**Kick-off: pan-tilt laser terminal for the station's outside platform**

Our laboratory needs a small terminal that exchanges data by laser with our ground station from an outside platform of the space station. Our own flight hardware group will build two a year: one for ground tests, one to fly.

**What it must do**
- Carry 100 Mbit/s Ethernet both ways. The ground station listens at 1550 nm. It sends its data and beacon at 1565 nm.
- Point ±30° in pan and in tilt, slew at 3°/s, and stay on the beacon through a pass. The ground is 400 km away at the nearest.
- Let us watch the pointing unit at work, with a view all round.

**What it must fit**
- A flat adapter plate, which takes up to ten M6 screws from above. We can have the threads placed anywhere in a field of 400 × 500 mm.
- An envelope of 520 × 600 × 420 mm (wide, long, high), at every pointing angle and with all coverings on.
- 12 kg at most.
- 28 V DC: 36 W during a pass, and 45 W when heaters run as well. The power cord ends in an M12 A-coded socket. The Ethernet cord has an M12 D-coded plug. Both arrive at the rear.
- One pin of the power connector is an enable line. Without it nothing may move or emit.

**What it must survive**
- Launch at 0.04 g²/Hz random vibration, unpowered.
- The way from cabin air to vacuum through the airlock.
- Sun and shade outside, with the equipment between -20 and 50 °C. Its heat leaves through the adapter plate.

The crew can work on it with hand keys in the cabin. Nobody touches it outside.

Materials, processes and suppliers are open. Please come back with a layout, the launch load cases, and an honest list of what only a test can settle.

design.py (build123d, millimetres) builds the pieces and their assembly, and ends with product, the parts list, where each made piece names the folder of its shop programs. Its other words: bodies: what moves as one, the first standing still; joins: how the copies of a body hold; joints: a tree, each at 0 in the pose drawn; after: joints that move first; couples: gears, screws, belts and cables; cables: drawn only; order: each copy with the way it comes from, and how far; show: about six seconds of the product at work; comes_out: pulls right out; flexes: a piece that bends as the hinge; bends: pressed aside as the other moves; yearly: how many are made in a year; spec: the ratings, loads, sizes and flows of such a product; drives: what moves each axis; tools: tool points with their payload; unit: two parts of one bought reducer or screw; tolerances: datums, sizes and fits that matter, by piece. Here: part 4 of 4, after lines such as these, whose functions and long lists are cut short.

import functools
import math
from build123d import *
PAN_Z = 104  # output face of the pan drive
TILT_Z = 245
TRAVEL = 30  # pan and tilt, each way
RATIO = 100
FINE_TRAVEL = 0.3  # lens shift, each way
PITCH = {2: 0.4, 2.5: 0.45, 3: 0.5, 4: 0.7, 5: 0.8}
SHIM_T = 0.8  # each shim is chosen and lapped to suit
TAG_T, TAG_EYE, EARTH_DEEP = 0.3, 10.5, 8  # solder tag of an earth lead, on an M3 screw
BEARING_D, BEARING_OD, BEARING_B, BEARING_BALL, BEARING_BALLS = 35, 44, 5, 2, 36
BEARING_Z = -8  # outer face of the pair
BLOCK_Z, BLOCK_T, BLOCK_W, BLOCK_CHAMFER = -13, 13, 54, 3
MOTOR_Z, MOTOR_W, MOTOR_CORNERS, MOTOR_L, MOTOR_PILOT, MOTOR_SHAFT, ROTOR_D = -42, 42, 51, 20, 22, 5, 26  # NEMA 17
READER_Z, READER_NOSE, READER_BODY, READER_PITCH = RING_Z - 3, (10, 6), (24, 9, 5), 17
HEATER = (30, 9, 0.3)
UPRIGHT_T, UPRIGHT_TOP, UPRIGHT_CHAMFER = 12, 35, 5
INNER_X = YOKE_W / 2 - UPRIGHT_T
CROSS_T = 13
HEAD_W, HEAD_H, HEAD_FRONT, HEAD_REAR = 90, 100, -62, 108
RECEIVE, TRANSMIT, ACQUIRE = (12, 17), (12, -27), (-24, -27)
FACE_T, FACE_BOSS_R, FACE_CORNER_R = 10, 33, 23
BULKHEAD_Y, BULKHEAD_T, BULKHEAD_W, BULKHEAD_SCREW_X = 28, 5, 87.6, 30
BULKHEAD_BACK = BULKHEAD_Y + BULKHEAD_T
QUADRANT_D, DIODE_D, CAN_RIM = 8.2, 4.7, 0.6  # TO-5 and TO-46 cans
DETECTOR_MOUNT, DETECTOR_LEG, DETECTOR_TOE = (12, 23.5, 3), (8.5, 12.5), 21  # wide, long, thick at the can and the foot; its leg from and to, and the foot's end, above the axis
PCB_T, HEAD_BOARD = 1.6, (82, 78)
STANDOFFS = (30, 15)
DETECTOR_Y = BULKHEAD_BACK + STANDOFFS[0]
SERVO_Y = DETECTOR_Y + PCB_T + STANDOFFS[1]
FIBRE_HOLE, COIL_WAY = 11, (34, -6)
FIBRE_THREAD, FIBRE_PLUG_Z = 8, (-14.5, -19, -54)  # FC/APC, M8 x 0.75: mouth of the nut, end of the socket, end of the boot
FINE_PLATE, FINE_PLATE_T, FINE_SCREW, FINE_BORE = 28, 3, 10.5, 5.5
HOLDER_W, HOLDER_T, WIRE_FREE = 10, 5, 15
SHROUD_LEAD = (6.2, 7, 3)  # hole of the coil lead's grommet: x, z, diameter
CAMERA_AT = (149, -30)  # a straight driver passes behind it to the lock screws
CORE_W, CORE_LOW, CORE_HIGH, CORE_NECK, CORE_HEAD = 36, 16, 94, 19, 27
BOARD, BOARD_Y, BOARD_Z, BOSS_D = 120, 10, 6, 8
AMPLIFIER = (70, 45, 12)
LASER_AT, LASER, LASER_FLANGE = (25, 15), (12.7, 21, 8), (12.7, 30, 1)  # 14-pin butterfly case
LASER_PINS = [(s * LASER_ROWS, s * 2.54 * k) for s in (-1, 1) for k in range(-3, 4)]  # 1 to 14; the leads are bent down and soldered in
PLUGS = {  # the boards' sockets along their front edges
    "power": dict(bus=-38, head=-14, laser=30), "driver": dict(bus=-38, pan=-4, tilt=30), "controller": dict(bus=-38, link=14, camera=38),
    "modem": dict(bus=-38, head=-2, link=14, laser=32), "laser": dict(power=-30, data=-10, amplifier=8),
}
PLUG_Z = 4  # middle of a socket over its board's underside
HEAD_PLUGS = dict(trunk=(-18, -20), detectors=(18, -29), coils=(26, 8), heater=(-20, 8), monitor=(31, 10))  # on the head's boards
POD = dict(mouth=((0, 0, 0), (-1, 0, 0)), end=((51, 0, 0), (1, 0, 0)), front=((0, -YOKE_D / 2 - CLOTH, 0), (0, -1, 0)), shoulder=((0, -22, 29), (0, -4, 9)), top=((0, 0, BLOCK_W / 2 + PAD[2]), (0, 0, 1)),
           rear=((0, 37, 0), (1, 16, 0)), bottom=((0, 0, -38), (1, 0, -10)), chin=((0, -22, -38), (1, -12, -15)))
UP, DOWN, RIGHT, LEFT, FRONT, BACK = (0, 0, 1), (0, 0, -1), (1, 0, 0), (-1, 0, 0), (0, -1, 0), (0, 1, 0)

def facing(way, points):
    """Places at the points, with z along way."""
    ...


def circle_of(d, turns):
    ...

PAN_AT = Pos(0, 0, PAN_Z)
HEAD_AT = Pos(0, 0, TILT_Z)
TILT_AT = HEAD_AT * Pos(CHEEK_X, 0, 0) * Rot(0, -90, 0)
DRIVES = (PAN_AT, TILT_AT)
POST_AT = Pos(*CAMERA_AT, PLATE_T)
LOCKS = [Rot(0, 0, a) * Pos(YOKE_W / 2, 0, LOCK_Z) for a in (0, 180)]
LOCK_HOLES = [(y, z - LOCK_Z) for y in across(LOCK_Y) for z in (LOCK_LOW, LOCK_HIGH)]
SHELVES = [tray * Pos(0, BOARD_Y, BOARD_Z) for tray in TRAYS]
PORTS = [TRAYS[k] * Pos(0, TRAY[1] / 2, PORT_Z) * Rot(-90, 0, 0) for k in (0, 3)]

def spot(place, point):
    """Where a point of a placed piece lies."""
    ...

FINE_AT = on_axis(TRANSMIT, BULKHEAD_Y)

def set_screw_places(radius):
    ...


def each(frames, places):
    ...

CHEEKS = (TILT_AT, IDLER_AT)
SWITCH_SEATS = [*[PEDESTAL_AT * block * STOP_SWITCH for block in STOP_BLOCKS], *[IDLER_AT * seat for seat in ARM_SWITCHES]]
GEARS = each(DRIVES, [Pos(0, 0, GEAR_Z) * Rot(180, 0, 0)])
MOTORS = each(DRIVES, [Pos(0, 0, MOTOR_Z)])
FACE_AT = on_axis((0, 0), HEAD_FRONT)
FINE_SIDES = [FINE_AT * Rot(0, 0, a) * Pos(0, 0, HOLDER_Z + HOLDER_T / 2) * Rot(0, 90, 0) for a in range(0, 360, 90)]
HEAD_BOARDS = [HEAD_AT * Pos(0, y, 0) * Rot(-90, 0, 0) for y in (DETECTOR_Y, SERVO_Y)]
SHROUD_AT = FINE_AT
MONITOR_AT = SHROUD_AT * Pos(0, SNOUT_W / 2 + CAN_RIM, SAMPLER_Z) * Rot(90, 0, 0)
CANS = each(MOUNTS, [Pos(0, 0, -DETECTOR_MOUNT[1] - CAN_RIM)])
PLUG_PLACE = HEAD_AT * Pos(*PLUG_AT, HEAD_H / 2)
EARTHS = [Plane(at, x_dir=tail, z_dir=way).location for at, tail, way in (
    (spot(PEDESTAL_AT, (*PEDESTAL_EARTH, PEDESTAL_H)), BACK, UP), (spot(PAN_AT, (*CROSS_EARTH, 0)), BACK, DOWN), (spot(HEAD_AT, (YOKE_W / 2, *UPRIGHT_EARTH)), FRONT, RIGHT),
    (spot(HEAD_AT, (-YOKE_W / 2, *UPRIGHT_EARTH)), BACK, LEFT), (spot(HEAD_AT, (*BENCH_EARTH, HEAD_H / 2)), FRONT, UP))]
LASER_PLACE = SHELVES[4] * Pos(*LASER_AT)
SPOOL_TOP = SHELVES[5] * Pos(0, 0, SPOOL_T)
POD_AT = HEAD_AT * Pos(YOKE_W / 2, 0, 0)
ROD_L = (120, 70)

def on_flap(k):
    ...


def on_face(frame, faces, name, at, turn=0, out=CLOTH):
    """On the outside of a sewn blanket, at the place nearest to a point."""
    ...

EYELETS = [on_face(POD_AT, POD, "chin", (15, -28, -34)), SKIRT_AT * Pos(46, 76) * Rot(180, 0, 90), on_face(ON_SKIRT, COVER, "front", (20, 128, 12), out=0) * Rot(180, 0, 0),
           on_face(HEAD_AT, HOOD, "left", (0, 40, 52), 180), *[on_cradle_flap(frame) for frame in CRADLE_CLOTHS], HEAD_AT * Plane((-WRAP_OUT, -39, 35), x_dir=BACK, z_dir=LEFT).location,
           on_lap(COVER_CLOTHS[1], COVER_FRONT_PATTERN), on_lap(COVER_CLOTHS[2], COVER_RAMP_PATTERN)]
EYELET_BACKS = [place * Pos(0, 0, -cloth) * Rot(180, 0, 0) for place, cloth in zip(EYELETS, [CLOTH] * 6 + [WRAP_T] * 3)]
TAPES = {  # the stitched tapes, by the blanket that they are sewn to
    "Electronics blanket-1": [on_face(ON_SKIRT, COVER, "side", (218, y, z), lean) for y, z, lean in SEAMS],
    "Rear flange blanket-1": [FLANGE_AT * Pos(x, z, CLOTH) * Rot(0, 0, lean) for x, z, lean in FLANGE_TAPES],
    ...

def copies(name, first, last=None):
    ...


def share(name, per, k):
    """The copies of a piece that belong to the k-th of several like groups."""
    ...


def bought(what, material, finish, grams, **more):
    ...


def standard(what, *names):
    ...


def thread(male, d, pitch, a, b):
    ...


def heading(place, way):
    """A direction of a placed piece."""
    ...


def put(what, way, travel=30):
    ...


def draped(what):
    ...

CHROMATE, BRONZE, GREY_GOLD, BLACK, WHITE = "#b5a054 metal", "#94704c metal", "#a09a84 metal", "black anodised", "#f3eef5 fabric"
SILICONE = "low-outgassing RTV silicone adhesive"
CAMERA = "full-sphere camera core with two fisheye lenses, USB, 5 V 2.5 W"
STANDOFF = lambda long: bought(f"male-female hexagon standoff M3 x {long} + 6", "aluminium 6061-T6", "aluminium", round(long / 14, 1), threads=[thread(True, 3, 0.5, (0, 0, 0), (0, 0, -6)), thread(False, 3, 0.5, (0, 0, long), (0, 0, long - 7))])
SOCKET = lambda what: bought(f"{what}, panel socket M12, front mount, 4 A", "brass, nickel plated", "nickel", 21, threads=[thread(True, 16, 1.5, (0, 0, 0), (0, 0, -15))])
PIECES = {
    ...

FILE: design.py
    "Tracking lens": bought("singlet lens 6 mm, plano-concave, f -12 mm, glass", "glass", "clear", 0.13),
    # The beacon and the uplink come at 1565 nm, and the terminal sends at 1550 nm. The narrow filters stand ahead of the objectives, in parallel light.
    "Band filter": bought("band-pass filter 40 x 3, 1565 nm, 6 nm wide, blocking 1550 nm to OD 6", "glass", "clear", 9.4),
    "Acquisition filter": bought("band-pass filter 25 x 2, 1565 nm, 6 nm wide, blocking 1550 nm to OD 6", "glass", "clear", 2.5),
    # These keep the head's own stray light off the detectors. Slanted rays move their edge away from 1565 nm, so the whole cone passes.
    "Blocking filter": bought("long-pass filter 15 x 2, edge at 1561 nm", "glass", "clear", 0.9),
    "Large bond": bought(f"{SILICONE}, 0.16 ml", "silicone", "grey rubber", 0.17),
    "Small bond": bought(f"{SILICONE}, 0.04 ml", "silicone", "grey rubber", 0.04),
    "Beam splitter": bought("beam splitter cube 12.7 mm, 90:10", "glass", "clear", 5.2),
    "Beam sampler": bought("beam sampler cube 5 mm, 0.2% reflected, coated for 1550 nm", "glass", "clear", 0.3),
    "Fold mirror": bought("right-angle prism mirror 12.7 mm", "glass", "clear", 2.6),
    "Fibre collimator": bought("single-mode fibre collimator 8 mm, 1550 nm, with FC/APC socket", "stainless steel", "stainless steel", 7, threads=[thread(True, FIBRE_THREAD, 0.75, (0, 0, FIBRE_PLUG_Z[1]), (0, 0, FIBRE_PLUG_Z[1] + 5.5))]),
    "Fibre plug": bought("FC/APC fibre plug with boot, keyed", "brass, nickel plated", "nickel", 5, threads=[thread(False, FIBRE_THREAD, 0.75, (0, 0, FIBRE_PLUG_Z[0]), (0, 0, FIBRE_PLUG_Z[1] - 0.5))]),
    "Damping gel": bought("self-adhesive silicone damping gel, low outgassing, 0.2 ml", "silicone", "clear", 0.2),
    "Quadrant detector": bought("InGaAs quadrant photodiode 3 mm, common anode, TO-5", "nickel-plated steel", "gold", 1),
    "Data detector": bought("InGaAs photodiode 0.3 mm, TO-46", "nickel-plated steel", "gold", 0.3),
    "Actuator magnet": bought("samarium-cobalt block magnet 8 x 6 x 2", "samarium cobalt", "nickel", 0.8),
    "Voice coil": bought("self-bonded voice coil 8 x 5 x 2, 16 ohm, two in series on 5 V 0.15 A", "copper", "copper", 0.3),
    "Suspension wires": bought("set of four phosphor bronze spring wires 0.2 x 21", "phosphor bronze", "copper", 0.03, flexible=True),
    "Long standoff": STANDOFF(STANDOFFS[0]),
    "Short standoff": STANDOFF(STANDOFFS[1]),
    "Head connector": bought("Micro-D connector, 25 ways, keyed, mated with its right-angle plug, 3 A", "aluminium", "nickel", 11),
    "Camera core": bought(CAMERA, "PC", "black plastic", 62),
    "Fisheye lens": bought(CAMERA, "glass", "#0d0a14 gloss paint", 5),
    "Fisheye bezel": bought(CAMERA, "aluminium", "chrome", 1),
    "Thermal pad": bought("self-adhesive thermal pad 30 x 60 x 1.5", "silicone", "grey rubber", 6),
    "Gap pad": bought("self-adhesive thermal pad 90 x 24 x 4.5, 3 W/mK, low outgassing", "silicone", "grey rubber", 24),
    "Seed laser": bought("DFB laser diode 1550 nm, 20 mW, 14-pin butterfly case, type 1, with cooler and fibre pigtail", "nickel-plated steel", "gold", 15),
    "Fibre amplifier": bought("erbium fibre amplifier module 70 x 45 x 12, 5 V 10 W", "aluminium", "aluminium", 90),
    "Fibre coil": bought("coil of single-mode fibre, 0.9 mm, 92 mm inside", "polyester", "yellow plastic", 4),
    "Power socket": SOCKET("28 V DC power inlet, A-coded, male, 4 pins"),
    "Ethernet socket": SOCKET("Ethernet, D-coded, 4 pins"),
    "Socket nut": bought("panel nut M16 x 1.5", "brass, nickel plated", "nickel", 2.8, threads=[thread(False, 16, 1.5, (0, 0, 0), (0, 0, 3))]),
    "Tie mount": bought("aluminium cable tie mount 8 x 8 x 4, for bonding, slot 3.5 x 2", "aluminium 6061-T6", CHROMATE, 0.3),
    "Harness tie": bought("ETFE cable tie 2.5 x 100, 80 N, round an 11 mm bundle", "ETFE", "#3f7f9c plastic", 0.3, flexible=True),
    "Cable tie": bought("ETFE cable tie 2.5 x 100, 80 N, round a 6.5 mm bundle", "ETFE", "#3f7f9c plastic", 0.2, flexible=True),
    "Head tie": bought("ETFE cable tie 2.5 x 100, 80 N, round a 14 mm bundle", "ETFE", "#3f7f9c plastic", 0.3, flexible=True),
    "Earth tag": bought("solder tag M3, straight", "brass, tinned", "tinned", 0.1),
    "Fibre grommet": bought("split FKM grommet for an 11 mm hole, bore 2.8, 1 mm wall", "FKM rubber", "white rubber", 0.55, flexible=True),
    "Short grommet": bought("FKM grommet for a 6 mm hole, bore 4, 4 mm wall", "FKM rubber", "white rubber", 0.2, flexible=True),
    "Shroud grommet": bought("FKM grommet for a 3 mm hole, bore 1.5, 1.5 mm wall", "FKM rubber", "black rubber", 0.05, flexible=True),
    "Long grommet": bought("FKM grommet for a 6 mm hole, bore 4, 5 mm wall", "FKM rubber", "white rubber", 0.25, flexible=True),
    "Blanket eyelet": bought("eyelet 3 x 3, rim 6, brass", "brass, nickel plated", "nickel", 0.13, set=True),
    "Long eyelet": bought("eyelet 3 x 4, rim 6, brass", "brass, nickel plated", "nickel", 0.15, set=True),
    "Blanket tag": bought("solder tag M3, straight", "brass, tinned", "tinned", 0.1),
    "Eyelet washer": bought("washer for a 3 mm eyelet, 6 x 0.3, brass", "brass, nickel plated", "nickel", 0.05),
    "Hook tape": bought("self-adhesive hook-and-loop tape 20 x 15", "fabric", WHITE, 0.2),
    **standard("ISO4762 M5x16", "Foot screw", "Lock screw", "Upright screw"),
    **standard("ISO4762 M4x20", "Housing screw"),
    **standard("ISO4762 M3x20", "Motor screw"),
    **standard("ISO4762 M3x16", "Shield screw", "Top bar screw"),
    **standard("ISO4762 M3x14", "Stop block screw", "Crossmember screw", "Bar screw"),
    **standard("ISO4762 M3x12", "Cheek screw", "Idler screw", "Arm screw", "Head screw"),
    **standard("ISO4762 M3x8", "Spool screw"),
    **standard("ISO4762 M3x6", "Earth screw", "Board screw", "Servo board screw"),
    **standard("ISO4762 M2.5x12", "Motor plate screw"),
    **standard("ISO4762 M2.5x10", "Spline screw", "Seat screw"),
    **standard("ISO4762 M2.5x8", "Reader screw", "Actuator screw", "Shroud screw", "Amplifier screw"),
    **standard("ISO4762 M2x16", "Camera screw"),
    "Cup screw": {"bought": "ISO4762 M3x10", "finish": "blackened steel"},  # class 12.9, tightened to 2.2 N m
    **standard("ISO4762 M2x8", "Connector screw", "Switch screw", "Mount screw"),
    **standard("ISO4762 M2x6", "Camera back screw", "Gusset screw", "Switch plate screw", "Laser screw"),
    **standard("ISO7380 M4x12", "Window plate screw", "Camera foot screw"),
    **standard("ISO7380 M3x10", "Striker screw"),
    **standard("ISO7380 M3x6", "Blanket screw"),
    **standard("ISO7380 M2.5x6", "Idler lid screw", "Cover screw"),
    **standard("ISO10642 M2.5x10", "Bulkhead screw"),
    **standard("ISO4026 M2x3", "Hub set screw"),
    **standard("ISO2338 3x8", "Output dowel", "Upright dowel", "Head dowel", "Foot dowel"),
    "Tilt stop pin": bought("hardened dowel pin 3 m6 x 8, steel, ISO 8734", "hardened steel, 60 HRC", "ground steel", 0.44),
    **standard("ISO2338 5x12", "Shear pin"),
    **standard("ISO2338 2x6", "Bar pin", "Arm pin"),
    **standard("ISO2338 2x10", "Bulkhead pin"),
    **standard(f"ROD M4x{ROD_L[0]}", "Long tie rod"),
    **standard(f"ROD M4x{ROD_L[1]}", "Short tie rod"),
    **standard("ISO4032 M4", "Stack nut"),
    **standard("ISO7089 M2", "Mount washer"),
}


def drive_case(k):
    one = ["Drive housing", "Bearing retainer", "Circular spline", "Motor plate", "Motor ring", "Stepper motor caps", "Stepper motor stator", "Encoder reader", "Film heater"]
    more = [("Output bearing outer ring", 2), ("Output bearing balls", 2), ("Spline screw", 6), ("Motor screw", 4), ("Motor plate screw", 4), ("Reader screw", 2), ("Housing screw", 4)]
    return [c for name, per in [(n, 1) for n in one] + more for c in share(name, per, k)]


def drive_output(k):
    one = ["Output shaft", "Encoder ring", "Preload nut", "Flexspline", "Cup clamp", "Output dowel"]
    return [c for name, per in [(n, 1) for n in one] + [("Output bearing inner ring", 2), ("Cup screw", 6)] for c in share(name, per, k)]


def drive_rotor(k):
    return [*share("Stepper motor rotor", 1, k), *share("Wave generator", 1, k), *share("Hub set screw", 2, k)]


def all_of(*counts):
    return [c for entry in counts for c in (copies(entry, 1) if isinstance(entry, str) else copies(entry[0], 1, entry[1]))]


def tapes_of(blanket):
    owners = [name for name, places in TAPES.items() for _ in places]
    return [f"Seam tape-{k}" for k, name in enumerate(owners, 1) if name == blanket]


# Each barrel's glasses with their bonds, and each eyelet with what lies behind it and the blankets that it passes through
GLASSES = {"Large barrel-1": [("Receive objective-1", "Large bond-1"), ("Band filter-1", "Large bond-2")], "Transmit barrel-1": [("Transmit objective-1", "Small bond-1")],
           "Small barrel-1": [("Acquisition objective-1", "Small bond-2"), ("Acquisition filter-1", "Small bond-3")]}
EYELET_SETS = list(zip(all_of(("Blanket eyelet", 6), ("Long eyelet", 3)), all_of(("Blanket tag", 7), ("Eyelet washer", 2)),
                       all_of("Pod blanket", "Skirt blanket", "Cover front", "Head hood", ("Cradle flap", 2), "Head wrap", "Electronics blanket", "Electronics blanket")))
TIES = all_of(("Harness tie", 6), ("Cable tie", 2), "Head tie")

BODIES = {
    "base": ["Base plate-1", *drive_case(0)],
    "yoke": [*drive_output(0), *drive_case(1), *copies("Limit switch", 3, 4), *copies("Switch lever", 3, 4), *copies("Switch screw", 5, 8), *copies("Switch plate", 3, 4), *copies("Switch plate screw", 5, 8),
             *copies("Earth tag", 2, 4), *copies("Earth screw", 2, 4), "Hook tape-1", "Short grommet-1", *copies("Tie mount", 1, 2), *copies("Tie mount", 7, 8),
             *all_of("Crossmember", ("Crossmember screw", 4), "Right upright", "Left upright", ("Upright dowel", 4), ("Upright screw", 4), "Striker", "Harness bracket", ("Striker screw", 4), ("Harness tie", 2), ("Cable tie", 2),
                     "Idler housing", "Idler shim", ("Idler screw", 3), ("Idle bearing outer ring", 2), "Idler retainer", "Idler lid", ("Idler lid screw", 4),
                     "Pod blanket", ("Pod patch", 2), "Blanket eyelet", "Blanket tag", "Pod band", "Band tape", "Idler blanket", ("Blanket screw", 2))],
    "head": [*drive_output(1), "Output dowel-3", "Film heater-3", *copies("Hook tape", 2, 3), "Long grommet-1", "Earth tag-5", "Earth screw-5", *copies("Blanket eyelet", 4, 6), "Long eyelet-1", *copies("Blanket tag", 4, 7),
             *copies("Flap patch", 5, 8), *tapes_of("Head hood-1"), "Tie mount-9",
             *all_of("Trunnion", ("Idle bearing inner ring", 2), "Limit arm", "Arm pin", "Arm screw", "Cradle cheek", "Left cheek", ("Cheek screw", 8), ("Tilt stop pin", 2), "Cradle bar", "Lower bar", ("Bar pin", 4), ("Bar screw", 2),
                     ("Top bar screw", 2), ("Head screw", 6), ("Head dowel", 4), "Shield", "Cradle tie", ("Shield screw", 4), "Head tie", "Optical bench", ("Head cover", 2), "Back cover", ("Cover screw", 16), "Window plate",
                     ("Window plate screw", 2), "Receive window", "Window seal", "Transmit window", "Acquisition window", "Large barrel", "Small barrel", "Transmit barrel", "Large baffle", ("Small baffle", 2),
                     "Receive objective", "Transmit objective", "Acquisition objective", "Band filter", "Acquisition filter", ("Large bond", 2), ("Small bond", 3),
                     "Bulkhead", ("Bulkhead screw", 4), ("Bulkhead pin", 2), ("Blocking filter", 2), "Splitter seat", ("Seat screw", 2), "Beam splitter",
                     "Tracking lens", "Fold mirror", "Fibre collimator", "Fibre plug", "Fibre grommet", "Focus shim", "Actuator yoke", ("Actuator screw", 4), ("Actuator magnet", 4), "Damping gel", "Lens bumper",
                     "Beam shroud", "Shroud grommet", ("Shroud screw", 2), "Beam sampler", ("Detector shim", 3), ("Quadrant mount", 2), "Diode mount", ("Mount washer", 6), ("Mount screw", 6), ("Long standoff", 4), "Detector board",
                     ("Quadrant detector", 3), "Data detector", ("Short standoff", 4), "Servo board", ("Servo board screw", 4), "Head connector", ("Connector screw", 2),
                     "Head wrap", ("Wrap tape", 4), ("Cradle flap", 2), "Head hood", "Hood flap", "Hood ear")],
    "pan rotor": drive_rotor(0),
    "tilt rotor": drive_rotor(1),
    "suspension": ["Suspension wires-1"],
    "fine lens": all_of("Lens holder", ("Voice coil", 4), "Fine lens"),
    "right lock": ["Gimbal lock-1", *share("Shear pin", 4, 0)],
    "left lock": ["Gimbal lock-2", *share("Shear pin", 4, 1)],
    **{f"lock screw {k}": [f"Lock screw-{k}"] for k in range(1, 9)},
}

JOINS = [
    *[[f"Output dowel-{k + 1}", shaft, "press"] for k, shaft in enumerate(("Output shaft-1", "Output shaft-2", "Trunnion-1"))],
    *[[pin, "Crossmember-1", "press"] for pin in copies("Upright dowel", 1, 4)],
    *[[pin, cheek, "press"] for k, cheek in enumerate(all_of("Cradle cheek", "Left cheek")) for pin in share("Bar pin", 2, k) + share("Tilt stop pin", 1, k)],
    *[[pin, "Optical bench-1", "press"] for pin in all_of(("Head dowel", 4), ("Bulkhead pin", 2))],
    *[[pin, "Base plate-1", "press"] for pin in copies("Foot dowel", 1, 2)],
    *[[pin, f"Gimbal lock-{k + 1}", "press"] for k in (0, 1) for pin in share("Shear pin", 4, k)],
    ["Arm pin-1", "Trunnion-1", "press"],
    *[[bond, other, "glue"] for barrel, glasses in GLASSES.items() for glass, bond in glasses for other in (glass, barrel)],
    # The small windows and the blocking filters lie in silicone too, which is not drawn
    *[[a, b, "glue"] for a, b in (
        ("Film heater-1", "Drive housing-1"), ("Film heater-2", "Drive housing-2"), ("Film heater-3", "Back cover-1"),
        ("Motor ring-1", "Stepper motor caps-1"), ("Motor ring-2", "Stepper motor caps-2"), ("Gap pad-1", "Connector tray-1"), ("Gap pad-2", "Tray-1"),
        ("Transmit window-1", "Window plate-1"), ("Acquisition window-1", "Window plate-1"),
        ("Large baffle-1", "Large barrel-1"), ("Small baffle-1", "Transmit barrel-1"), ("Small baffle-2", "Small barrel-1"), ("Large barrel-1", "Optical bench-1"), ("Transmit barrel-1", "Optical bench-1"), ("Small barrel-1", "Optical bench-1"),
        ("Blocking filter-1", "Bulkhead-1"), ("Blocking filter-2", "Bulkhead-1"), ("Fibre collimator-1", "Bulkhead-1"), ("Beam splitter-1", "Splitter seat-1"), ("Tracking lens-1", "Beam splitter-1"), ("Fold mirror-1", "Splitter seat-1"), ("Fine lens-1", "Lens holder-1"),
        ("Suspension wires-1", "Actuator yoke-1"), ("Suspension wires-1", "Lens holder-1"), ("Damping gel-1", "Actuator yoke-1"), ("Lens bumper-1", "Actuator yoke-1"), ("Beam sampler-1", "Beam shroud-1"),
        ("Thermal pad-1", "Camera core-1"), ("Fibre coil-1", "Fibre spool-1"), ("Hook tape-1", "Drive housing-2"), ("Hook tape-2", "Optical bench-1"), ("Hook tape-3", "Optical bench-1"))],
    *[[can, seat, "glue"] for can, seat in zip(all_of(("Quadrant detector", 3), "Data detector"), all_of(("Quadrant mount", 2), "Beam shroud", "Diode mount"))],
    *[[eyelet, other, "stake"] for eyelet, *others in EYELET_SETS for other in others],
    # These blankets peel off: they hold by hook-and-loop tape, of which only the hook half is glued on
    *[[a, b, "glue"] for a, b in (("Skirt blanket-1", "Base plate-1"), ("Pod band-1", "Right upright-1"), ("Head wrap-1", "Optical bench-1"), ("Cradle flap-1", "Cradle bar-1"), ("Cradle flap-2", "Lower bar-1"))],
    ["Electronics blanket-1", "Skirt blanket-1", "sew"],  # by hook-and-loop tape sewn to each, so that the cover lifts off
    *[[a, b, "snap"] for a, b in zip(all_of("Short grommet", "Fibre grommet", ("Long grommet", 2), "Shroud grommet"), all_of("Idler housing", "Back cover", "Bulkhead", "Camera foot", "Beam shroud"))],
    *[[mount, seat, "glue"] for mount, seat in zip(copies("Tie mount", 1, 9), all_of("Crossmember", "Left upright", *["Base plate"] * 4, *["Right upright"] * 2, "Shield"))],
    *[[tie, mount, "tie"] for tie, mount in zip(TIES, copies("Tie mount", 1, 9))],
    *[[magnet, "Actuator yoke-1", "glue"] for magnet in copies("Actuator magnet", 1, 4)],
    *[[coil, "Lens holder-1", "glue"] for coil in copies("Voice coil", 1, 4)],
    *[[piece, "Skirt blanket-1", "sew"] for piece in all_of("Front hem", "Side hem", "Left flap hem", "Right flap hem", "Corner flap", ("Camera flap hem", 2))],
    *[[piece, "Electronics blanket-1", "sew"] for piece in all_of("Cover front", "Cover ramp", "Rear flange blanket")],
    *[[tape, blanket, "sew"] for blanket in TAPES for tape in tapes_of(blanket)],
    ["Flange hem-1", "Rear flange blanket-1", "sew"],
    ["Band tape-1", "Pod band-1", "sew"],
    *[[patch, flap, "sew"] for patch, flap in zip(copies("Flap patch", 7, 8), copies("Cradle flap", 1, 2))],
    *[[piece, "Pod blanket-1", "sew"] for piece in all_of("Hook tape", "Pod band", ("Pod patch", 2))],
    *[[piece, "Head hood-1", "sew"] for piece in [*copies("Hook tape", 2, 3), "Hood flap-1", "Hood ear-1", "Flap patch-6"]],
    *[[piece, "Head wrap-1", "sew"] for piece in [*copies("Wrap tape", 1, 4), "Flap patch-5"]],
    *[[patch, hem, "sew"] for k, hem in enumerate(all_of("Left flap hem", "Right flap hem")) for patch in share("Flap patch", 2, k)],
    ["Cover patch-1", "Cover front-1", "sew"],
]

def drive_steps(k, name):
    """Builds one drive module on the bench. Cup and ring are meshed first, and the wave generator is turned in last, on its motor."""
    frame, one = DRIVES[k], lambda piece: share(piece, 1, k)
    out, inward, rear = heading(frame, UP), heading(frame, DOWN), heading(frame, BACK)
    bearing = lambda n: [f"Output bearing {part}-{2 * k + n}" for part in ("outer ring", "balls", "inner ring")]
    return [
        {"group": f"{name} spindle", "steps": [{"put": one("Output shaft")}, put(one("Output dowel"), out), put(bearing(1), inward), put(bearing(2), inward), put(one("Encoder ring"), inward), put(one("Preload nut"), inward)]},
        {"group": f"{name} motor", "steps": [
            {"put": one("Stepper motor caps") + one("Stepper motor stator") + one("Stepper motor rotor")}, put(one("Motor ring"), out), put(one("Wave generator"), out),
            *[put(screw, heading(GEARS[k] * place, UP)) for screw, place in zip(share("Hub set screw", 2, k), set_screw_places(0))]]},
        {"group": f"{name} gear ring", "steps": [{"put": one("Motor plate")}, put(one("Circular spline"), out), put(share("Spline screw", 6, k), out)]},
        {"group": f"{name} drive", "steps": [
            {"put": one("Drive housing")}, put(f"@{name} spindle", out, 40), put(one("Bearing retainer"), out), put(one("Flexspline"), inward, 40), put(one("Cup clamp"), inward, 40), put(share("Cup screw", 6, k), inward, 40),
            put(f"@{name} gear ring", inward), put(share("Motor plate screw", 4, k), inward, 40), put(f"@{name} motor", inward), put(share("Motor screw", 4, k), inward, 40),
            put(one("Encoder reader"), rear), put(share("Reader screw", 2, k), rear), put(one("Film heater"), heading(frame, LEFT))]},
    ]


def tray_steps(k, tray_copy, filling):
    return [{"group": f"tray {k + 1}", "steps": [{"put": [tray_copy]}, *filling]}, put(f"@tray {k + 1}", UP, 130)]


def board_steps(k, board):
    return [put(board, UP), put(share("Board screw", 4, k), UP)]


def socket_steps(k, socket):
    return [put(socket, BACK), {"put": [f"Socket nut-{k}"], "path": [[0, -18, 0], [0, 0, 30]]}]


def switch_steps(first, way):
    """Two limit switches on their plates."""
    pair = lambda name, per=1: copies(name, (first - 1) * per + 1, (first + 1) * per)
    return [put(pair("Switch plate"), way), put(pair("Switch plate screw", 2), way), *[put(list(unit), way) for unit in zip(pair("Limit switch"), pair("Switch lever"))], put(pair("Switch screw", 2), way)]


def earth_steps(k):
    return [put(f"Earth {piece}-{k + 1}", heading(EARTHS[k], UP), 10) for piece in ("tag", "screw")]


def barrel_steps(barrel, baffle):
    (lens, bond), *filters = GLASSES[barrel]
    poured = lambda what: {"put": [what], "in_place": "poured"}
    return [{"put": [barrel]}, put(lens, FRONT), poured(bond), put(baffle, FRONT), *[step for glass, arcs in filters for step in (put(glass, FRONT), poured(arcs))]]


def eyelet_steps(k):
    eyelet, behind, _ = EYELET_SETS[k]
    return [put(behind, heading(EYELETS[k], DOWN), 3), put(eyelet, heading(EYELETS[k], UP), 3)]


ORDER = [
    {"put": ["Base plate-1"]}, put(all_of(("Foot dowel", 2)), UP), put("Pedestal-1", UP), put(all_of(("Foot screw", 4)), UP, 70), *earth_steps(0),
    *drive_steps(0, "pan"), put("@pan drive", UP, 50), put(share("Housing screw", 4, 0), UP),
    put(all_of(("Stop block", 2)), UP), put(all_of(("Stop block screw", 4)), UP), *switch_steps(1, UP),
    {"group": "crossmember", "steps": [{"put": ["Crossmember-1"]}, put(share("Upright dowel", 2, 0), RIGHT), put(share("Upright dowel", 2, 1), LEFT), *earth_steps(1)]},
    put("@crossmember", UP), put(all_of(("Crossmember screw", 4)), UP),
    *drive_steps(1, "tilt"),
    *[{"group": f"cheek {k + 1}", "steps": [{"put": [cheek]}, put(share("Tilt stop pin", 1, k), heading(CHEEKS[k], DOWN)), put(share("Bar pin", 2, k), heading(CHEEKS[k], UP))]} for k, cheek in enumerate(all_of("Cradle cheek", "Left cheek"))],
    {"group": "right side", "steps": [{"put": ["Right upright-1"]}, *earth_steps(2), put("@tilt drive", RIGHT), put(share("Housing screw", 4, 1), RIGHT, 60), put("@cheek 1", LEFT), put(share("Cheek screw", 4, 0), LEFT)]},
    put("@right side", RIGHT), put(share("Upright screw", 2, 0), RIGHT),
    {"group": "fine stage", "steps": [
        {"put": ["Actuator yoke-1"]}, put(all_of(("Actuator magnet", 4)), FRONT), put("Suspension wires-1", FRONT), {"put": ["Damping gel-1"], "in_place": "poured"}]},
    {"group": "lens holder", "steps": [{"put": ["Lens holder-1"]}, put("Fine lens-1", BACK), *[put(f"Voice coil-{k + 1}", heading(side, UP)) for k, side in enumerate(FINE_SIDES)]]},
    {"group": "shroud", "steps": [{"put": ["Beam shroud-1"]}, put("Shroud grommet-1", UP), put("Beam sampler-1", UP), put("Quadrant detector-3", UP)]},
    {"group": "optics", "steps": [
        {"put": ["Bulkhead-1"]}, put(all_of(("Blocking filter", 2)), FRONT), put("Splitter seat-1", BACK), put(all_of(("Seat screw", 2)), FRONT), put("Beam splitter-1", UP), put("Tracking lens-1", LEFT), put("Fold mirror-1", UP), put(["Fibre collimator-1", "Long grommet-1"], BACK),
        put("@fine stage", FRONT), put(all_of(("Actuator screw", 4)), FRONT, 40), put("@lens holder", FRONT), put("Lens bumper-1", FRONT), put("@shroud", FRONT), put(all_of(("Shroud screw", 2)), FRONT, 60), put(all_of(("Long standoff", 4)), BACK)]},
    *[{"group": f"{name} barrel", "steps": barrel_steps(barrel, ring)} for name, barrel, ring in zip(("receive", "transmit", "acquisition"), GLASSES, all_of("Large baffle", ("Small baffle", 2)))],
    *[{"group": f"detector {k}", "steps": [{"put": [mount]}, put(can, BACK)]} for k, (mount, can) in enumerate(zip(all_of(("Quadrant mount", 2), "Diode mount"), all_of(("Quadrant detector", 2), "Data detector")), 1)],
    {"group": "back cover", "steps": [{"put": ["Back cover-1"]}, put("Film heater-3", FRONT)]},
    {"group": "windows", "steps": [{"put": ["Window plate-1"]}, put(all_of("Receive window", "Transmit window", "Acquisition window"), BACK), put("Window seal-1", BACK)]},
    {"group": "optical head", "steps": [
        {"put": ["Optical bench-1"]}, put(share("Head dowel", 2, 0), UP), put(share("Head dowel", 2, 1), DOWN),
        put("@optics", RIGHT, 100), put(share("Bulkhead screw", 2, 0), UP), put(share("Bulkhead screw", 2, 1), DOWN), put(all_of(("Bulkhead pin", 2)), UP), *earth_steps(4),
        # The transmit barrel is tried dry, lit by a test fibre, and drawn out to the front until its shim collimates the beam; then it is bonded.
        put("Focus shim-1", FRONT), *[put(f"@{name} barrel", FRONT, 50) for name in ("receive", "transmit", "acquisition")], put("@windows", FRONT), put(all_of(("Window plate screw", 2)), FRONT),
        # Facing a collimator, each detector is read by clips on its leads, focused by its shim, led onto its spot and screwed tight, all through the rear window.
        put(all_of(("Detector shim", 3)), BACK, 80), *[put(f"@detector {k}", BACK, 80) for k in (1, 2, 3)], put(all_of(("Mount washer", 6)), BACK, 80), put(all_of(("Mount screw", 6)), BACK, 80),
        # Only then the Detector board goes over the leads, which are soldered while the way to them is still open.
        {"put": ["Detector board-1"], "path": [[0, 8, 0], [100, 0, 0]]}, put(all_of(("Short standoff", 4)), BACK, 55), {"put": ["Servo board-1"], "path": [[0, 2, 0], [100, 0, 0]]}, put(all_of(("Servo board screw", 4)), BACK, 35),
        put("Head connector-1", UP), put(all_of(("Connector screw", 2)), UP), put("@back cover", BACK), put(copies("Cover screw", 13, 16), BACK),
        put("Head cover-2", LEFT), put(share("Cover screw", 6, 1), LEFT), put("Cradle bar-1", UP), put(share("Head screw", 3, 0), UP), put("Lower bar-1", DOWN), put(share("Head screw", 3, 1), DOWN)]},
    put("@optical head", LEFT), put(["Bar screw-1", "Top bar screw-1"], RIGHT, 40),
    {"group": "trunnion", "steps": [{"put": ["Trunnion-1"]}, put("Output dowel-3", RIGHT), put("Arm pin-1", LEFT), put("@cheek 2", RIGHT), put(share("Cheek screw", 4, 1), RIGHT)]},
    {"group": "idler", "steps": [{"put": ["Idler housing-1"]}, *[put([f"Idle bearing {ring} ring-{k}" for ring in ("outer", "inner")], RIGHT) for k in (1, 2)], put("Idler retainer-1", RIGHT), put("Idler shim-1", RIGHT)]},
    {"group": "left side", "steps": [
        {"put": ["Left upright-1"]}, *earth_steps(3), put("@idler", LEFT), put(all_of(("Idler screw", 3)), LEFT), put("@trunnion", RIGHT), put("Limit arm-1", LEFT),
        put("Arm screw-1", LEFT), *switch_steps(3, LEFT), put("Idler lid-1", LEFT), put(all_of(("Idler lid screw", 4)), LEFT)]},
    put("@left side", LEFT), put(share("Upright screw", 2, 1), LEFT), put(["Bar screw-2", "Top bar screw-2"], LEFT, 40),
    put(all_of("Shield"), UP, 40), put("Cradle tie-1", DOWN, 20), put(all_of(("Shield screw", 4)), FRONT),
    # The head is closed in its cradle, once the fibre is plugged in.
    put("Fibre plug-1", BACK, 70), put("Fibre grommet-1", BACK), {"put": ["Head cover-1"], "path": [[2, 0, 0], [0, 170, 0]]}, put(share("Cover screw", 6, 0), RIGHT, 10),
    put(all_of("Striker", "Harness bracket"), FRONT), put(all_of(("Striker screw", 4)), FRONT), put("Tie mount-1", FRONT), put(["Tie mount-2", *copies("Tie mount", 7, 9)], BACK), put(copies("Tie mount", 3, 6), UP, 20),
    put(all_of(("Long tie rod", 4), ("Short tie rod", 4)), UP),
    *tray_steps(0, "Connector tray-1", [*socket_steps(1, "Power socket-1"), put("Gap pad-1", UP), *board_steps(0, "Power board-1")]),
    *tray_steps(1, "Tray-1", [put("Gap pad-2", UP), *board_steps(1, "Motor driver board-1")]),
    *tray_steps(2, "Tray-2", board_steps(2, "Controller board-1")),
    *tray_steps(3, "Connector tray-2", socket_steps(2, "Ethernet socket-1") + board_steps(3, "Modem board-1")),
    *tray_steps(4, "Laser tray-1", [*board_steps(4, "Laser board-1"), put("Seed laser-1", UP), put(all_of(("Laser screw", 4)), UP)]),
    *tray_steps(5, "Tray-3", [put("Fibre spool-1", UP), put(all_of(("Spool screw", 4)), UP), put(all_of("Fibre coil", "Fibre amplifier"), UP), put(all_of(("Amplifier screw", 4)), UP)]),
    put(all_of(("Tray lid", 2)), UP), put(all_of(("Stack nut", 8)), UP), {"put": TIES, "in_place": "tied"},
    {"group": "camera", "steps": [
        {"put": ["Camera shell-1"]}, put(all_of("Camera core", ("Fisheye lens", 2), ("Fisheye bezel", 2)), BACK), put("Thermal pad-1", BACK), put("Camera back-1", BACK), put(all_of(("Camera screw", 4)), FRONT), put(all_of(("Camera back screw", 2)), BACK)]},
    {"group": "camera post", "steps": [{"put": ["Camera foot-1"]}, put("Long grommet-2", DOWN), put("@camera", UP, 70), put(share("Gusset screw", 4, 0), RIGHT), put(share("Gusset screw", 4, 1), LEFT)]},
    put("@camera post", UP), put(all_of(("Camera foot screw", 4)), UP),
    *[{"group": f"lock {k + 1}", "steps": [{"put": [f"Gimbal lock-{k + 1}"]}, put(share("Shear pin", 4, k), way)]} for k, way in enumerate((LEFT, RIGHT))],
    *[step for k, way in enumerate((RIGHT, LEFT)) for step in (put(f"@lock {k + 1}", way, 20), put(share("Lock screw", 4, k), way, 20))],
    put("Hook tape-1", UP), put(copies("Hook tape", 2, 3), DOWN, 10),
    {"group": "skirt", "steps": [{"put": ["Skirt blanket-1"]}, *eyelet_steps(1)]}, draped("@skirt"),
    *[draped(piece) for piece in all_of("Front hem", "Side hem", "Left flap hem", "Right flap hem", "Corner flap", ("Camera flap hem", 2), ("Flap patch", 4)) + tapes_of("Skirt blanket-1")],
    {"group": "cover", "steps": [
        {"put": ["Electronics blanket-1"]}, put("Cover front-1", FRONT), put("Cover ramp-1", BACK), *eyelet_steps(2), *eyelet_steps(7), *eyelet_steps(8), put("Rear flange blanket-1", BACK), put("Flange hem-1", FRONT, 5),
        put(tapes_of("Electronics blanket-1"), RIGHT), put([*tapes_of("Rear flange blanket-1"), *tapes_of("Cover ramp-1"), "Cover patch-1"], FRONT, 5)]},
    put("@cover", UP, 130),
    {"group": "pod", "steps": [{"put": ["Pod blanket-1"]}, put("Pod patch-1", RIGHT), put("Pod patch-2", UP), *eyelet_steps(0)]},
    put("Pod band-1", FRONT), put("Band tape-1", FRONT), put("@pod", RIGHT, 60), put("Idler blanket-1", LEFT), put(all_of(("Blanket screw", 2)), FRONT), put("Short grommet-1", BACK),
    {"group": "wrap", "steps": [{"put": ["Head wrap-1"]}, *eyelet_steps(6)]}, *[draped(piece) for piece in ["@wrap", *copies("Wrap tape", 1, 4), "Flap patch-5"]],
    *[{"group": f"cradle flap {k + 1}", "steps": [{"put": [f"Cradle flap-{k + 1}"]}, *eyelet_steps(4 + k), put(f"Flap patch-{7 + k}", way)]} for k, way in enumerate((UP, DOWN))],
    put("@cradle flap 1", UP), put("@cradle flap 2", DOWN, 10),
    {"group": "hood", "steps": [{"put": ["Head hood-1"]}, *eyelet_steps(3), put(["Hood flap-1", *tapes_of("Head hood-1")], UP), put(["Hood ear-1", "Flap patch-6"], RIGHT)]}, put("@hood", BACK, 110),
]


def lead(d, *way, bend=12, finish="#f3eef5 rubber"):
    """A cable along a line of corners, each rounded as far as its neighbours allow, up to the radius bend.

    A body's name says what carries the corners after it; those after "loop" hang free, in one bow up to the next body's first corner.
    """
    corners, body = [], "base"
    for item in way:
        if isinstance(item, str):
            body = item
        else:
            corners.append((body, Vector(*item)))
    legs = [b[1] - a[1] for a, b in zip(corners, corners[1:])]
    slopes = [0, *[math.tan(math.radians(a.get_angle(b)) / 2) for a, b in zip(legs, legs[1:])], 0]
    marks = [(corners[0][0], corners[0][1], legs[0])]
    for k in range(1, len(legs)):
        radius = min(legs[k - 1].length / (slopes[k - 1] + slopes[k]), legs[k].length / (slopes[k] + slopes[k + 1]))
        reach = slopes[k] * (min(radius, max(bend, 3.3 * d)) if corners[k - 1][0] == corners[k][0] != "loop" else radius)
        marks += [(corners[k - 1][0], corners[k][1] - legs[k - 1].normalized() * reach, legs[k - 1]), (corners[k][0], corners[k][1] + legs[k].normalized() * reach, legs[k])]
    marks.append((corners[-1][0], corners[-1][1], legs[-1]))
    kept = [mark for k, mark in enumerate(marks) if mark[0] != "loop" and (k == 0 or (mark[1] - marks[k - 1][1]).length > 0.5)]
    return {"d": d, "finish": finish, "through": [[body, [round(v, 2) for v in point], [round(v, 4) for v in leg.normalized()]] for body, point, leg in kept]}


def socket(board, name, side=0):
    return spot(SHELVES[list(PLUGS).index(board)], (PLUGS[board][name] + side, 3 - BOARD / 2, PLUG_Z))


def riser(board, name, y, side=0):
    """From a board's socket to where its cable turns, over the tray's window."""
    x, _, z = start = socket(board, name, side)
    return [start, (x, y, z)]


def drop(board, name, y, side=0):
    """From a board's socket down the trays' windows into the base plate."""
    start, turn = riser(board, name, y, side)
    return [start, turn, (turn[0], y if turn[2] > 40 else y - 30, FLOOR_Z)]


def jumper(a, b, name):
    return riser(a, name, 180) + riser(b, name, 180)[::-1]


def to_arch(board, name, side, x, y=40):
    """From the driver board to a lane that rises in the pedestal's rear arch."""
    return [*drop(board, name, 185, side), (x, 120, FLOOR_Z), (x, y, FLOOR_Z)]


def in_head(*points):
    return [spot(HEAD_AT, p) for p in points]


def to_switch(k, *way):
    """To the pins of a limit switch: from behind on the stop blocks, from the lid's side in the idler."""
    return [*way, *[spot(SWITCH_SEATS[k], p) for p in ([(0, -30, 2.9), (0, -5, 2.9)] if k < 2 else [(0, -4, 8.5), (0, -4, 3.5)])]]


def servo_plug(name, over=0):
    return spot(HEAD_BOARDS[1], (*HEAD_PLUGS[name], PCB_T + over))


def eye(k, beyond=0):
    """The eye of an earth tag, or a place so far beyond it."""
    return spot(EARTHS[k], (TAG_EYE + beyond, 0, 1))


def blanket_eye(k):
    """From the eye of a blanket's tag, a little way along its tail."""
    return [spot(EYELET_BACKS[k], (TAG_EYE + beyond, 0, 0.8)) for beyond in (0, 4)]


def lacing(body, at, way, d, cord=0.6, finish=WHITE):
    """A turn of cord round a bundle."""
    return lead(cord, body, *[spot(facing(way, [at])[0], (*p, 0.1 * k)) for k, p in enumerate(circle_of(1.08 * (d + cord), range(0, 361, 45)))], finish=finish)


def twine(frame):
    """A loop of the lacing that holds a blanket's layers together."""
    return lead(0.4, "yoke", *[spot(frame, (x, y, 0.2)) for x, y in ((-1, 0), (-6, 3), (-5, 9), (5, 9), (6, 3), (1, 0))], finish=WHITE)


def tilt_lead(d, side, x, y, *end):
    """Up the arch, in a bow to the crossmember's rear, and through the two ties on the right upright."""
    lane, tie, off, along = 14 + 2 * x, INNER_X + UPRIGHT_T / 2 + x, 37.3 + y, PAN_Z + CROSS_T / 2 - x
    return lead(d, *to_arch("driver", "tilt", side, lane, 46), (lane, 46, 30), "loop", (lane - 20, 72, 40), (lane - 24, 62, 108), "yoke", (lane - 6, off, along), (tie, off, along), (tie, off, 196), *end)


FLOOR_Z = 11
# Supply: the platform gives 28 V at the Power socket: 1.3 A, and 0.15 A more with the drive heaters on. The Power board fuses and filters it.
# Four isolated converters make 5 V for the logic, 12 V for the motors, 15 V for the head and the heaters, and 5 V for the laser; neither pole of the platform's supply goes beyond them.
# The platform's enable line, pin 3 of that socket, is the stop circuit: without it the motor and the laser converters stand still. The other boards make their own 3.3 V.
#   Pan and tilt motors, 12 V, 0.7 A a phase, 3.4 W each during a pass and off between passes: one TMC2226 each on the Motor driver board; motor leads. There are no brakes and no fans.
#   Pan and tilt encoders, 5 V, and the four limit switches: inputs of the Motor driver board; encoder and switch leads.
#   Drive heaters, 15 V, 2 W each, with their own thermostats: a fuse on the Motor driver board; heater leads. Head heater: a fuse on the Servo board.
#   Voice coils, 5 V, 0.04 A at full travel, 0.15 A peak: the TB6612 on the Servo board; coil lead to the suspension wires. The head has 15 V and CAN by its power harness, and a 5 V converter of its own.
#   Quadrant and data detectors: amplifiers on the Detector board; its lead to the Servo board, and the head's data harness to the Modem board.
#   The third quadrant, in the Beam shroud, sees where the fine lens points the beam, and closes the coils' loop: monitor lead to the Detector board.
#   Seed laser and fibre amplifier, 5 V, 2 A: the Laser board; the transmit fibre takes the light to the collimator.
#   Camera, 5 V, 0.5 A: USB of the Controller board; camera lead.
# Earth: a braid bridges each joint. An eyelet passes through each blanket's foils, and a lead ties its tag to an earth tag; the idler's blanket is earthed by its two screws.
# The inlet's fourth pin is the case. The platform's return floats on 10 megohms, and the terminal's own ground meets the case at one screw of the Power board.
# The fibres are bend-insensitive (G.657.B3, 5 mm radius). A cable of several cores is one lead, without its plugs and lacing
CABLES = [
    *[lead(3, spot(port, (0, 0, -19)), spot(port, (0, 0, -25)), spot(SHELVES[k], (0, BOARD / 2 - 6, PLUG_Z))) for port, k in zip(PORTS, (0, 3))],  # supply, Ethernet
    *[lead(3.5, *jumper(a, b, "bus")) for a, b in (("power", "driver"), ("driver", "controller"), ("controller", "modem"))],
    lead(3, *jumper("controller", "modem", "link")),
    lead(3.5, *drop("power", "laser", 196), (3, 144, FLOOR_Z), (socket("laser", "power")[0], 144, FLOOR_Z), *drop("laser", "power", 196)[::-1]),
    lead(2.5, *drop("modem", "laser", 173), (5, 136, FLOOR_Z), (113, 136, FLOOR_Z), *drop("laser", "data", 196)[::-1]),
    lead(3, *riser("laser", "amplifier", 178), spot(SPOOL_TOP, (8, -90, 6)), spot(SPOOL_TOP, (8, -AMPLIFIER[1] / 2, 6))),
    lead(0.9, spot(LASER_PLACE, (0, -26.5, 5)), spot(SHELVES[4], (LASER_AT[0], -94, PCB_T + 9)), spot(SPOOL_TOP, (LASER_AT[0], -94, 1.5)), spot(SPOOL_TOP, (20, -46, 1.5)), finish="yellow rubber"),  # seed fibre
    *[lead(0.5, *[spot(LASER_PLACE, p) for p in ((math.copysign(LASER[0] / 2, x), y, 5.4), (x, y, 5.4), (x, y, PCB_T))], finish="gold") for x, y in LASER_PINS],  # the seed laser's pins
    lead(0.9, spot(SPOOL_TOP, (-12, -46.5, 3.5)), spot(SPOOL_TOP, (-2, -42, 5)), spot(SPOOL_TOP, (-2, -AMPLIFIER[1] / 2, 5)), finish="yellow rubber"),
    lead(3, *drop("controller", "camera", 180), (11, 129, FLOOR_Z), (CAMERA_AT[0], 129, FLOOR_Z), (*CAMERA_AT, FLOOR_Z - 2), spot(POST_AT, (0, 0, CORE_LOW))),
    # pan drive
    lead(2.5, *to_arch("driver", "pan", -4, -2, 38), (-2, 38, 45), spot(MOTORS[0], (-2, MOTOR_W / 2 + 4, 3 - MOTOR_L))),
    lead(2.5, *to_arch("driver", "pan", 4, 2, 44), (2, 44, PAN_Z + READER_Z), spot(PAN_AT, (2, BLOCK_W / 2 + READER_BODY[2], READER_Z))),
    *[lead(1, *to_arch("driver", "pan", -7 + k, -6 + k), (-6 + k, 40, 83 + 3 * k), (-27.8, 38, 83 + 3 * k), (-27.8, HEATER[0] / 2 - 2, 83 + 3 * k)) for k in (0, 1)],
    lead(1.5, *to_switch(0, *to_arch("driver", "pan", 8, 5.5), (5.5, 40, 70), (19, 40, 98.4))),
    lead(1.5, *to_switch(1, *to_arch("driver", "pan", -10, -8.5), (-8.5, 40, 66), (-34, 40, 90))),
    # tilt drive
    tilt_lead(2.5, -6, -1.5, 1, (66.5, 33.5, 226), (120, 31.5, 226), (120, 31.5, TILT_Z), spot(MOTORS[1], (0, MOTOR_W / 2 + 4, 3 - MOTOR_L))),
    tilt_lead(2.5, 0, 1.5, 1, (69.5, 33.5, 214), (82, 30, 222), spot(TILT_AT, (-READER_BODY[0] / 2, 29.5, READER_Z))),
    *[tilt_lead(1, 6 + k, k - 0.5, -1.6, (67.5 + k, 32 + k, 217.2), (79 + 3 * k, 32 + k, 217.2), (79 + 3 * k, HEATER[0] / 2 - 2, 217.2)) for k in (0, 1)],
    *[lead(1.2, *to_switch(2 + k, *to_arch("driver", "tilt", -12 + 2 * k, -11 - 1.6 * k, 46), (-11 - 1.6 * k, 46, 30), "loop", (13 - 1.6 * k, 49, 51), (13 - 1.6 * k, 47, 103), "yoke", (-11, 36, 111 - 1.6 * k), (-67 - 1.6 * k, 35.6, 126), (-67 - 1.6 * k, 35.6, 196),
                           (-88.5, 36, 222 + 3 * k), (-88.5, 36, 244.2 + 1.6 * k), (-88.5, 23.5, 244.2 + 1.6 * k), *past)) for k, past in enumerate(([(-91.5, 16, 247), (-91.5, -15, 247)], []))],
    # head: power harness at the rear, data harness and transmit fibre at the front; from the pedestal to their tie these two have about 140 and 115 mm, and full pan takes 82
    lead(6.5, *riser("power", "head", 192), (-41, 166, FLOOR_Z), (-17, 120, FLOOR_Z), (-17, 42, FLOOR_Z), (-17, 44, 42), "loop", (1, 50, 56), (1, 66, 96), "yoke", (0, 44, 107), (-68, 41.5, 128), (-68, 41.5, 198),
         "loop", (-148, 72, 245), (-135, 38, 309), "head", (-96, 20.3, 303), (-24, 20.3, 303), (-24, 79, 301), bend=30),
    lead(6.5, *drop("modem", "head", 177), (-30, 110, FLOOR_Z), (-30, 34, FLOOR_Z), (-2, 0, FLOOR_Z), (2, -46, 52), (12, -60, 60), (30, -66, 61), "loop", (44, -63, 78), (36, -54, 97), "yoke", (27, -45, 116), (-1, -40, 116),
         (-14, -39.5, 111), (-60, -39.5, 111), (-78, -39, 131), (-77.5, 35, 185), "loop", (-128, 62, 248), (-126, 33, 298), "head", (-84, 13.7, 303), (-12, 13.7, 303), (-12, 79, 301)),
    lead(3, spot(SPOOL_TOP, (-10, -AMPLIFIER[1] / 2, 6)), spot(SPOOL_TOP, (-10, -93, 6)), (113, 175, FLOOR_Z + 5), (113, 150, FLOOR_Z + 5), (28, 148, FLOOR_Z + 5), (28, 20, FLOOR_Z), (10, -8, FLOOR_Z), (9, -46, 54), (16, -56, 62),
         (25, -57, 66), "loop", (40, -58, 72), "yoke", (20, -49, 113), (-10, -42, 108), (-66, -42, 108), (-77, -36, 126), (-76, 28, 174), "loop", (-134, 62, 250), (-126, 26, 300), "head", (-84, 17, 298.3), (-50, 17, 298.3), (-50, 50, 270), (-50, 128, 240),
         *in_head((TRANSMIT[0], 128, TRANSMIT[1]), (TRANSMIT[0], BULKHEAD_Y - FIBRE_PLUG_Z[2], TRANSMIT[1])), bend=14),
    # inside the head
    lead(2.5, "head", spot(PLUG_PLACE, (0, 0, -8)), spot(PLUG_PLACE, (0, 0, -30)), servo_plug("trunk")),
    *[lead(1, "head", *in_head((x, SERVO_Y + PCB_T, -HEAD_PLUGS["heater"][1]), (x, 96, -HEAD_PLUGS["heater"][1]), (x, HEAD_REAR - HEATER[2], -2))) for x in (-21, -19)],
    lead(1.5, "head", servo_plug("coils"), servo_plug("coils", 12), *in_head((42.2, 94, -10), (42.2, 48, -10), (COIL_WAY[0], 42, COIL_WAY[1] - 0.8), (COIL_WAY[0], 21, COIL_WAY[1] - 0.8), (26, 21, -2)),
         *[spot(SHROUD_AT, (SHROUD_LEAD[0], y, SHROUD_LEAD[1])) for y in (25, 7)], spot(FINE_AT, (5.3, 4.5, FINE_PLATE_T + 0.8))),
    lead(1.5, "head", servo_plug("detectors"), servo_plug("detectors", 12), *in_head((42.2, 94, 25), (42.2, 71, 25), (18, 71, 29)), spot(HEAD_BOARDS[0], (*HEAD_PLUGS["detectors"], PCB_T))),
    *[lead(0.15, "fine lens", spot(side, (2, 3, HOLDER_W / 2 + 0.3)), spot(side, (3.2, 3.8, HOLDER_W / 2)), spot(side, (3.2, 3.8, 3.9)), finish="copper") for side in FINE_SIDES],  # each coil's tail to its wire
    *[lead(0.15, "fine lens", *[spot(side, (x, y, s * (HOLDER_W / 2 + 0.3))) for x, y, s in ((-2, -3, 1), (over, -4.2, 1), (over, -4.2, -1), (-2, -3, -1))], finish="copper", bend=0.5)
      for side, over in zip(FINE_SIDES, (-2.7, -3.05))],  # facing coils in series, beside the holder's nose
    # The detectors' own leads are soldered into the board after each is set.
    *[lead(0.45, "head", spot(can, (*p, 0)), spot(can, (*p, BULKHEAD_BACK + SHIM_T + DETECTOR_MOUNT[1] + CAN_RIM - DETECTOR_Y)), finish="gold")
      for can, pins in zip(CANS, [circle_of(5.08, (0, 45, 135, 180, 225, 315))] * 2 + [circle_of(2.54, (0, 180))]) for p in pins],
    lead(1.5, "head", spot(MONITOR_AT, (0, 0, 0)), spot(MONITOR_AT, (0, 0, -14)), *in_head((COIL_WAY[0], 8, COIL_WAY[1] + 0.8), (COIL_WAY[0], 42, COIL_WAY[1] + 0.8), (42.2, 48, -4), (42.2, 73, -4)),
         *[spot(HEAD_BOARDS[0], (*HEAD_PLUGS["monitor"], PCB_T + over)) for over in (9, 0)]),
    # earth: the braids over the pan and tilt joints, and the blankets' leads
    lead(1.5, eye(0), eye(0, 6), "loop", (40, 68, 80), (24, 68, 102), "yoke", eye(1, 6), eye(1)),
    lead(1.5, "yoke", eye(3), eye(3, 6), "loop", (-134, 64, 240), (-128, 30, 304), "head", (-84, 17, 307.6), (-42, 17, 307.6), (-34, 28, 306), eye(4, 4), eye(4)),
    lead(1, "yoke", *blanket_eye(0), spot(EYELET_BACKS[0], (TAG_EYE + 4, 0, 5)), eye(2, 10), eye(2)),
    *[lead(1, *blanket_eye(k), (38 + k, 60, 32), (37 + k, 42, 79), eye(0)) for k in (1, 2)],
    lead(1, "head", *blanket_eye(3), *in_head((-48, 52, 53)), eye(4, 1), eye(4)),
    lead(1, "head", *blanket_eye(4), *in_head((-40, -20, 54), (-49.3, -20, 54), (-49.3, -14, 46), (-47, -8, 44), (-47, 18, 44), (-47, 30, 53)), eye(4)),
    lead(1, "head", *blanket_eye(5), *in_head((-20, -19, -54), (-49.3, -19, -54), (-49.3, -14, -46), (-47, -8, -44), (-47, 20, -44), (-47, 20, 33), (-47, 32, 53)), eye(4)),
    lead(1, "head", blanket_eye(6)[0], *in_head((-45.7, 18, 35), (-47, 31, 53)), eye(4)),
    # lacing of the harness at its bracket and where it leaves the skirt, and a knot of the skirt's own lacing
    lacing("yoke", (-69.5, -39.7, 119.5), (-2, 0, 2.2), 10), lacing("base", (7, -53, 56), (10, -14, 8), 6.5, 1.2, "black rubber"),
    *[lead(0.4, *[spot(on_flap(1), p) for p in ((108, 25.8, 0), (108 + x / 3, 29, 0), (108 + x, 33, 0))], finish=WHITE) for x in (-5, 4)],
    *[twine(on_face(POD_AT, POD, "front", (x, 0, z), turn)) for x, z, turn in ((2, 16, -70), (42, 23, 180), (42, -27, 0))],
]

UNSCREWED, LOCK_AWAY = 45 * 360, 13
SCREWS_OUT = {f"lock screw {k}": UNSCREWED for k in range(1, 9)}
LOCKS_OFF = {"right lock": LOCK_AWAY, "left lock": LOCK_AWAY}
FINE_SWING = round(math.degrees(FINE_TRAVEL / (WIRE_FREE + HOLDER_T / 2)), 1)
FINE_ROOT = spot(FINE_AT, (0, 0, FINE_PLATE_T))

product = {
    "name": "Laser communication terminal, a pan-tilt robot for the space station",
    "yearly": 2,
    "pieces": PIECES,
    "bodies": BODIES,
    "joins": JOINS,
    "joints": [
        *[{"name": f"lock screw {k + 1}", "type": "screw", "on": ("base", "yoke")[k % 2], "moves": f"lock screw {k + 1}", "at": spot(place, (0, 0, 0)), "axis": heading(place, UP), "pitch": PITCH[5], "range": [0, UNSCREWED], "comes_out": True}
          for k, place in enumerate(each(LOCKS, facing(RIGHT, [(0, y, z) for y, z in LOCK_HOLES])))],
        # Unscrewed, a lock is drawn off its pins and taken away by hand
        *[{"name": name, "type": "slide", "on": "base", "moves": name, "at": spot(place, (0, 0, 0)), "axis": heading(place, RIGHT), "range": [0, LOCK_AWAY], "comes_out": True, "after": {f"lock screw {4 * k + n}": UNSCREWED for n in range(1, 5)}}
          for k, (name, place) in enumerate(zip(LOCKS_OFF, LOCKS))],
        {"name": "pan", "type": "hinge", "on": "base", "moves": "yoke", "at": [0, 0, PAN_Z], "axis": UP, "range": [-TRAVEL, TRAVEL], "after": {**SCREWS_OUT, **LOCKS_OFF}},
        {"name": "tilt", "type": "hinge", "on": "yoke", "moves": "head", "at": [0, 0, TILT_Z], "axis": LEFT, "range": [-TRAVEL, TRAVEL]},
        {"name": "pan rotor", "type": "hinge", "on": "base", "moves": "pan rotor", "at": spot(MOTORS[0], (0, 0, 0)), "axis": UP},
        {"name": "tilt rotor", "type": "hinge", "on": "yoke", "moves": "tilt rotor", "at": spot(MOTORS[1], (0, 0, 0)), "axis": LEFT},
        # The four wires shift the lens sideways without tilting it
        {"name": "fine x", "type": "hinge", "on": "head", "moves": "suspension", "at": FINE_ROOT, "axis": UP, "range": [-FINE_SWING, FINE_SWING], "flexes": "Suspension wires-1"},
        {"name": "fine y", "type": "hinge", "on": "suspension", "moves": "fine lens", "at": FINE_ROOT, "axis": LEFT, "range": [-FINE_SWING, FINE_SWING], "flexes": "Suspension wires-1"},
    ],
    "couples": [{"follows": f"{name} rotor", "drive": name, "ratio": -RATIO, "between": [f"Wave generator-{k}", f"Flexspline-{k}"], "unit": True} for k, name in ((1, "pan"), (2, "tilt"))],
    "bends": [[f"Switch lever-{k + 1}", cam] for k, cam in enumerate(all_of("Striker", "Harness bracket", "Limit arm", "Limit arm"))],
    "drives": [
        # At 0.7 A the motor gives 0.098 N m. At -20 C the gear's grease and the detent take 0.05 of it, and the rest gives 3.4 N m at 70% efficiency.
        *[{"joint": name, "by": [f"Stepper motor stator-{k}", f"Stepper motor rotor-{k}"], "rated": 1, "peak": 2, "speed": 3, "brake": False} for k, name in ((1, "pan"), (2, "tilt"))],
        # Each pair of coils pushes with 0.06 N, 0.17 N at peak, and rides on the holder in both directions; the force is given as a torque about the wires' root
        *[{"joint": name, "by": [f"Actuator magnet-{k}", f"Voice coil-{k}"], "rated": 0.001, "peak": 0.003, "speed": 300, "with": other} for k, name, other in ((1, "fine x", "fine y"), (2, "fine y", "fine x"))],
    ],
    "tools": [{"on": "Window plate-1", "at": spot(FACE_AT, (*RECEIVE, FACE_T)), "payload_kg": 0}],  # the head is the gimbal's only load
    "tolerances": {"Output shaft": {"features": [{"at": [BEARING_D / 2, 0, BEARING_Z - BEARING_B], "size": "h6", "ra": 0.8}]}, "together": [["Optical bench", "Bulkhead"]]},
    "cables": CABLES,
    "order": ORDER,
    "show": [
        {"move": SCREWS_OUT, "seconds": 0.3},
        {"move": LOCKS_OFF, "seconds": 0.4},
        {"move": {"pan": -TRAVEL, "tilt": -20}, "seconds": 1.2},  # slew to the rising ground station
        {"move": {"fine x": FINE_SWING, "fine y": -FINE_SWING}, "seconds": 0.4},  # the fine lens puts the beam on the beacon's direction, which the quadrants measure
        {"move": {"pan": 0, "tilt": TRAVEL, "fine x": 0, "fine y": 0}, "seconds": 1.8, "steady": True},  # track it through the pass
        {"move": {"pan": TRAVEL, "tilt": -20}, "seconds": 1.8, "steady": True},
        {"move": {"pan": 0, "tilt": 0}, "seconds": 1},  # park
    ],
    "spec": {"grams": 9800, "volts": 28, "watts": 36, "hot": {heater: 40 for heater in copies("Film heater", 1, 3)}, "celsius": [-20, 50], "g2_per_hz": 0.04},
}
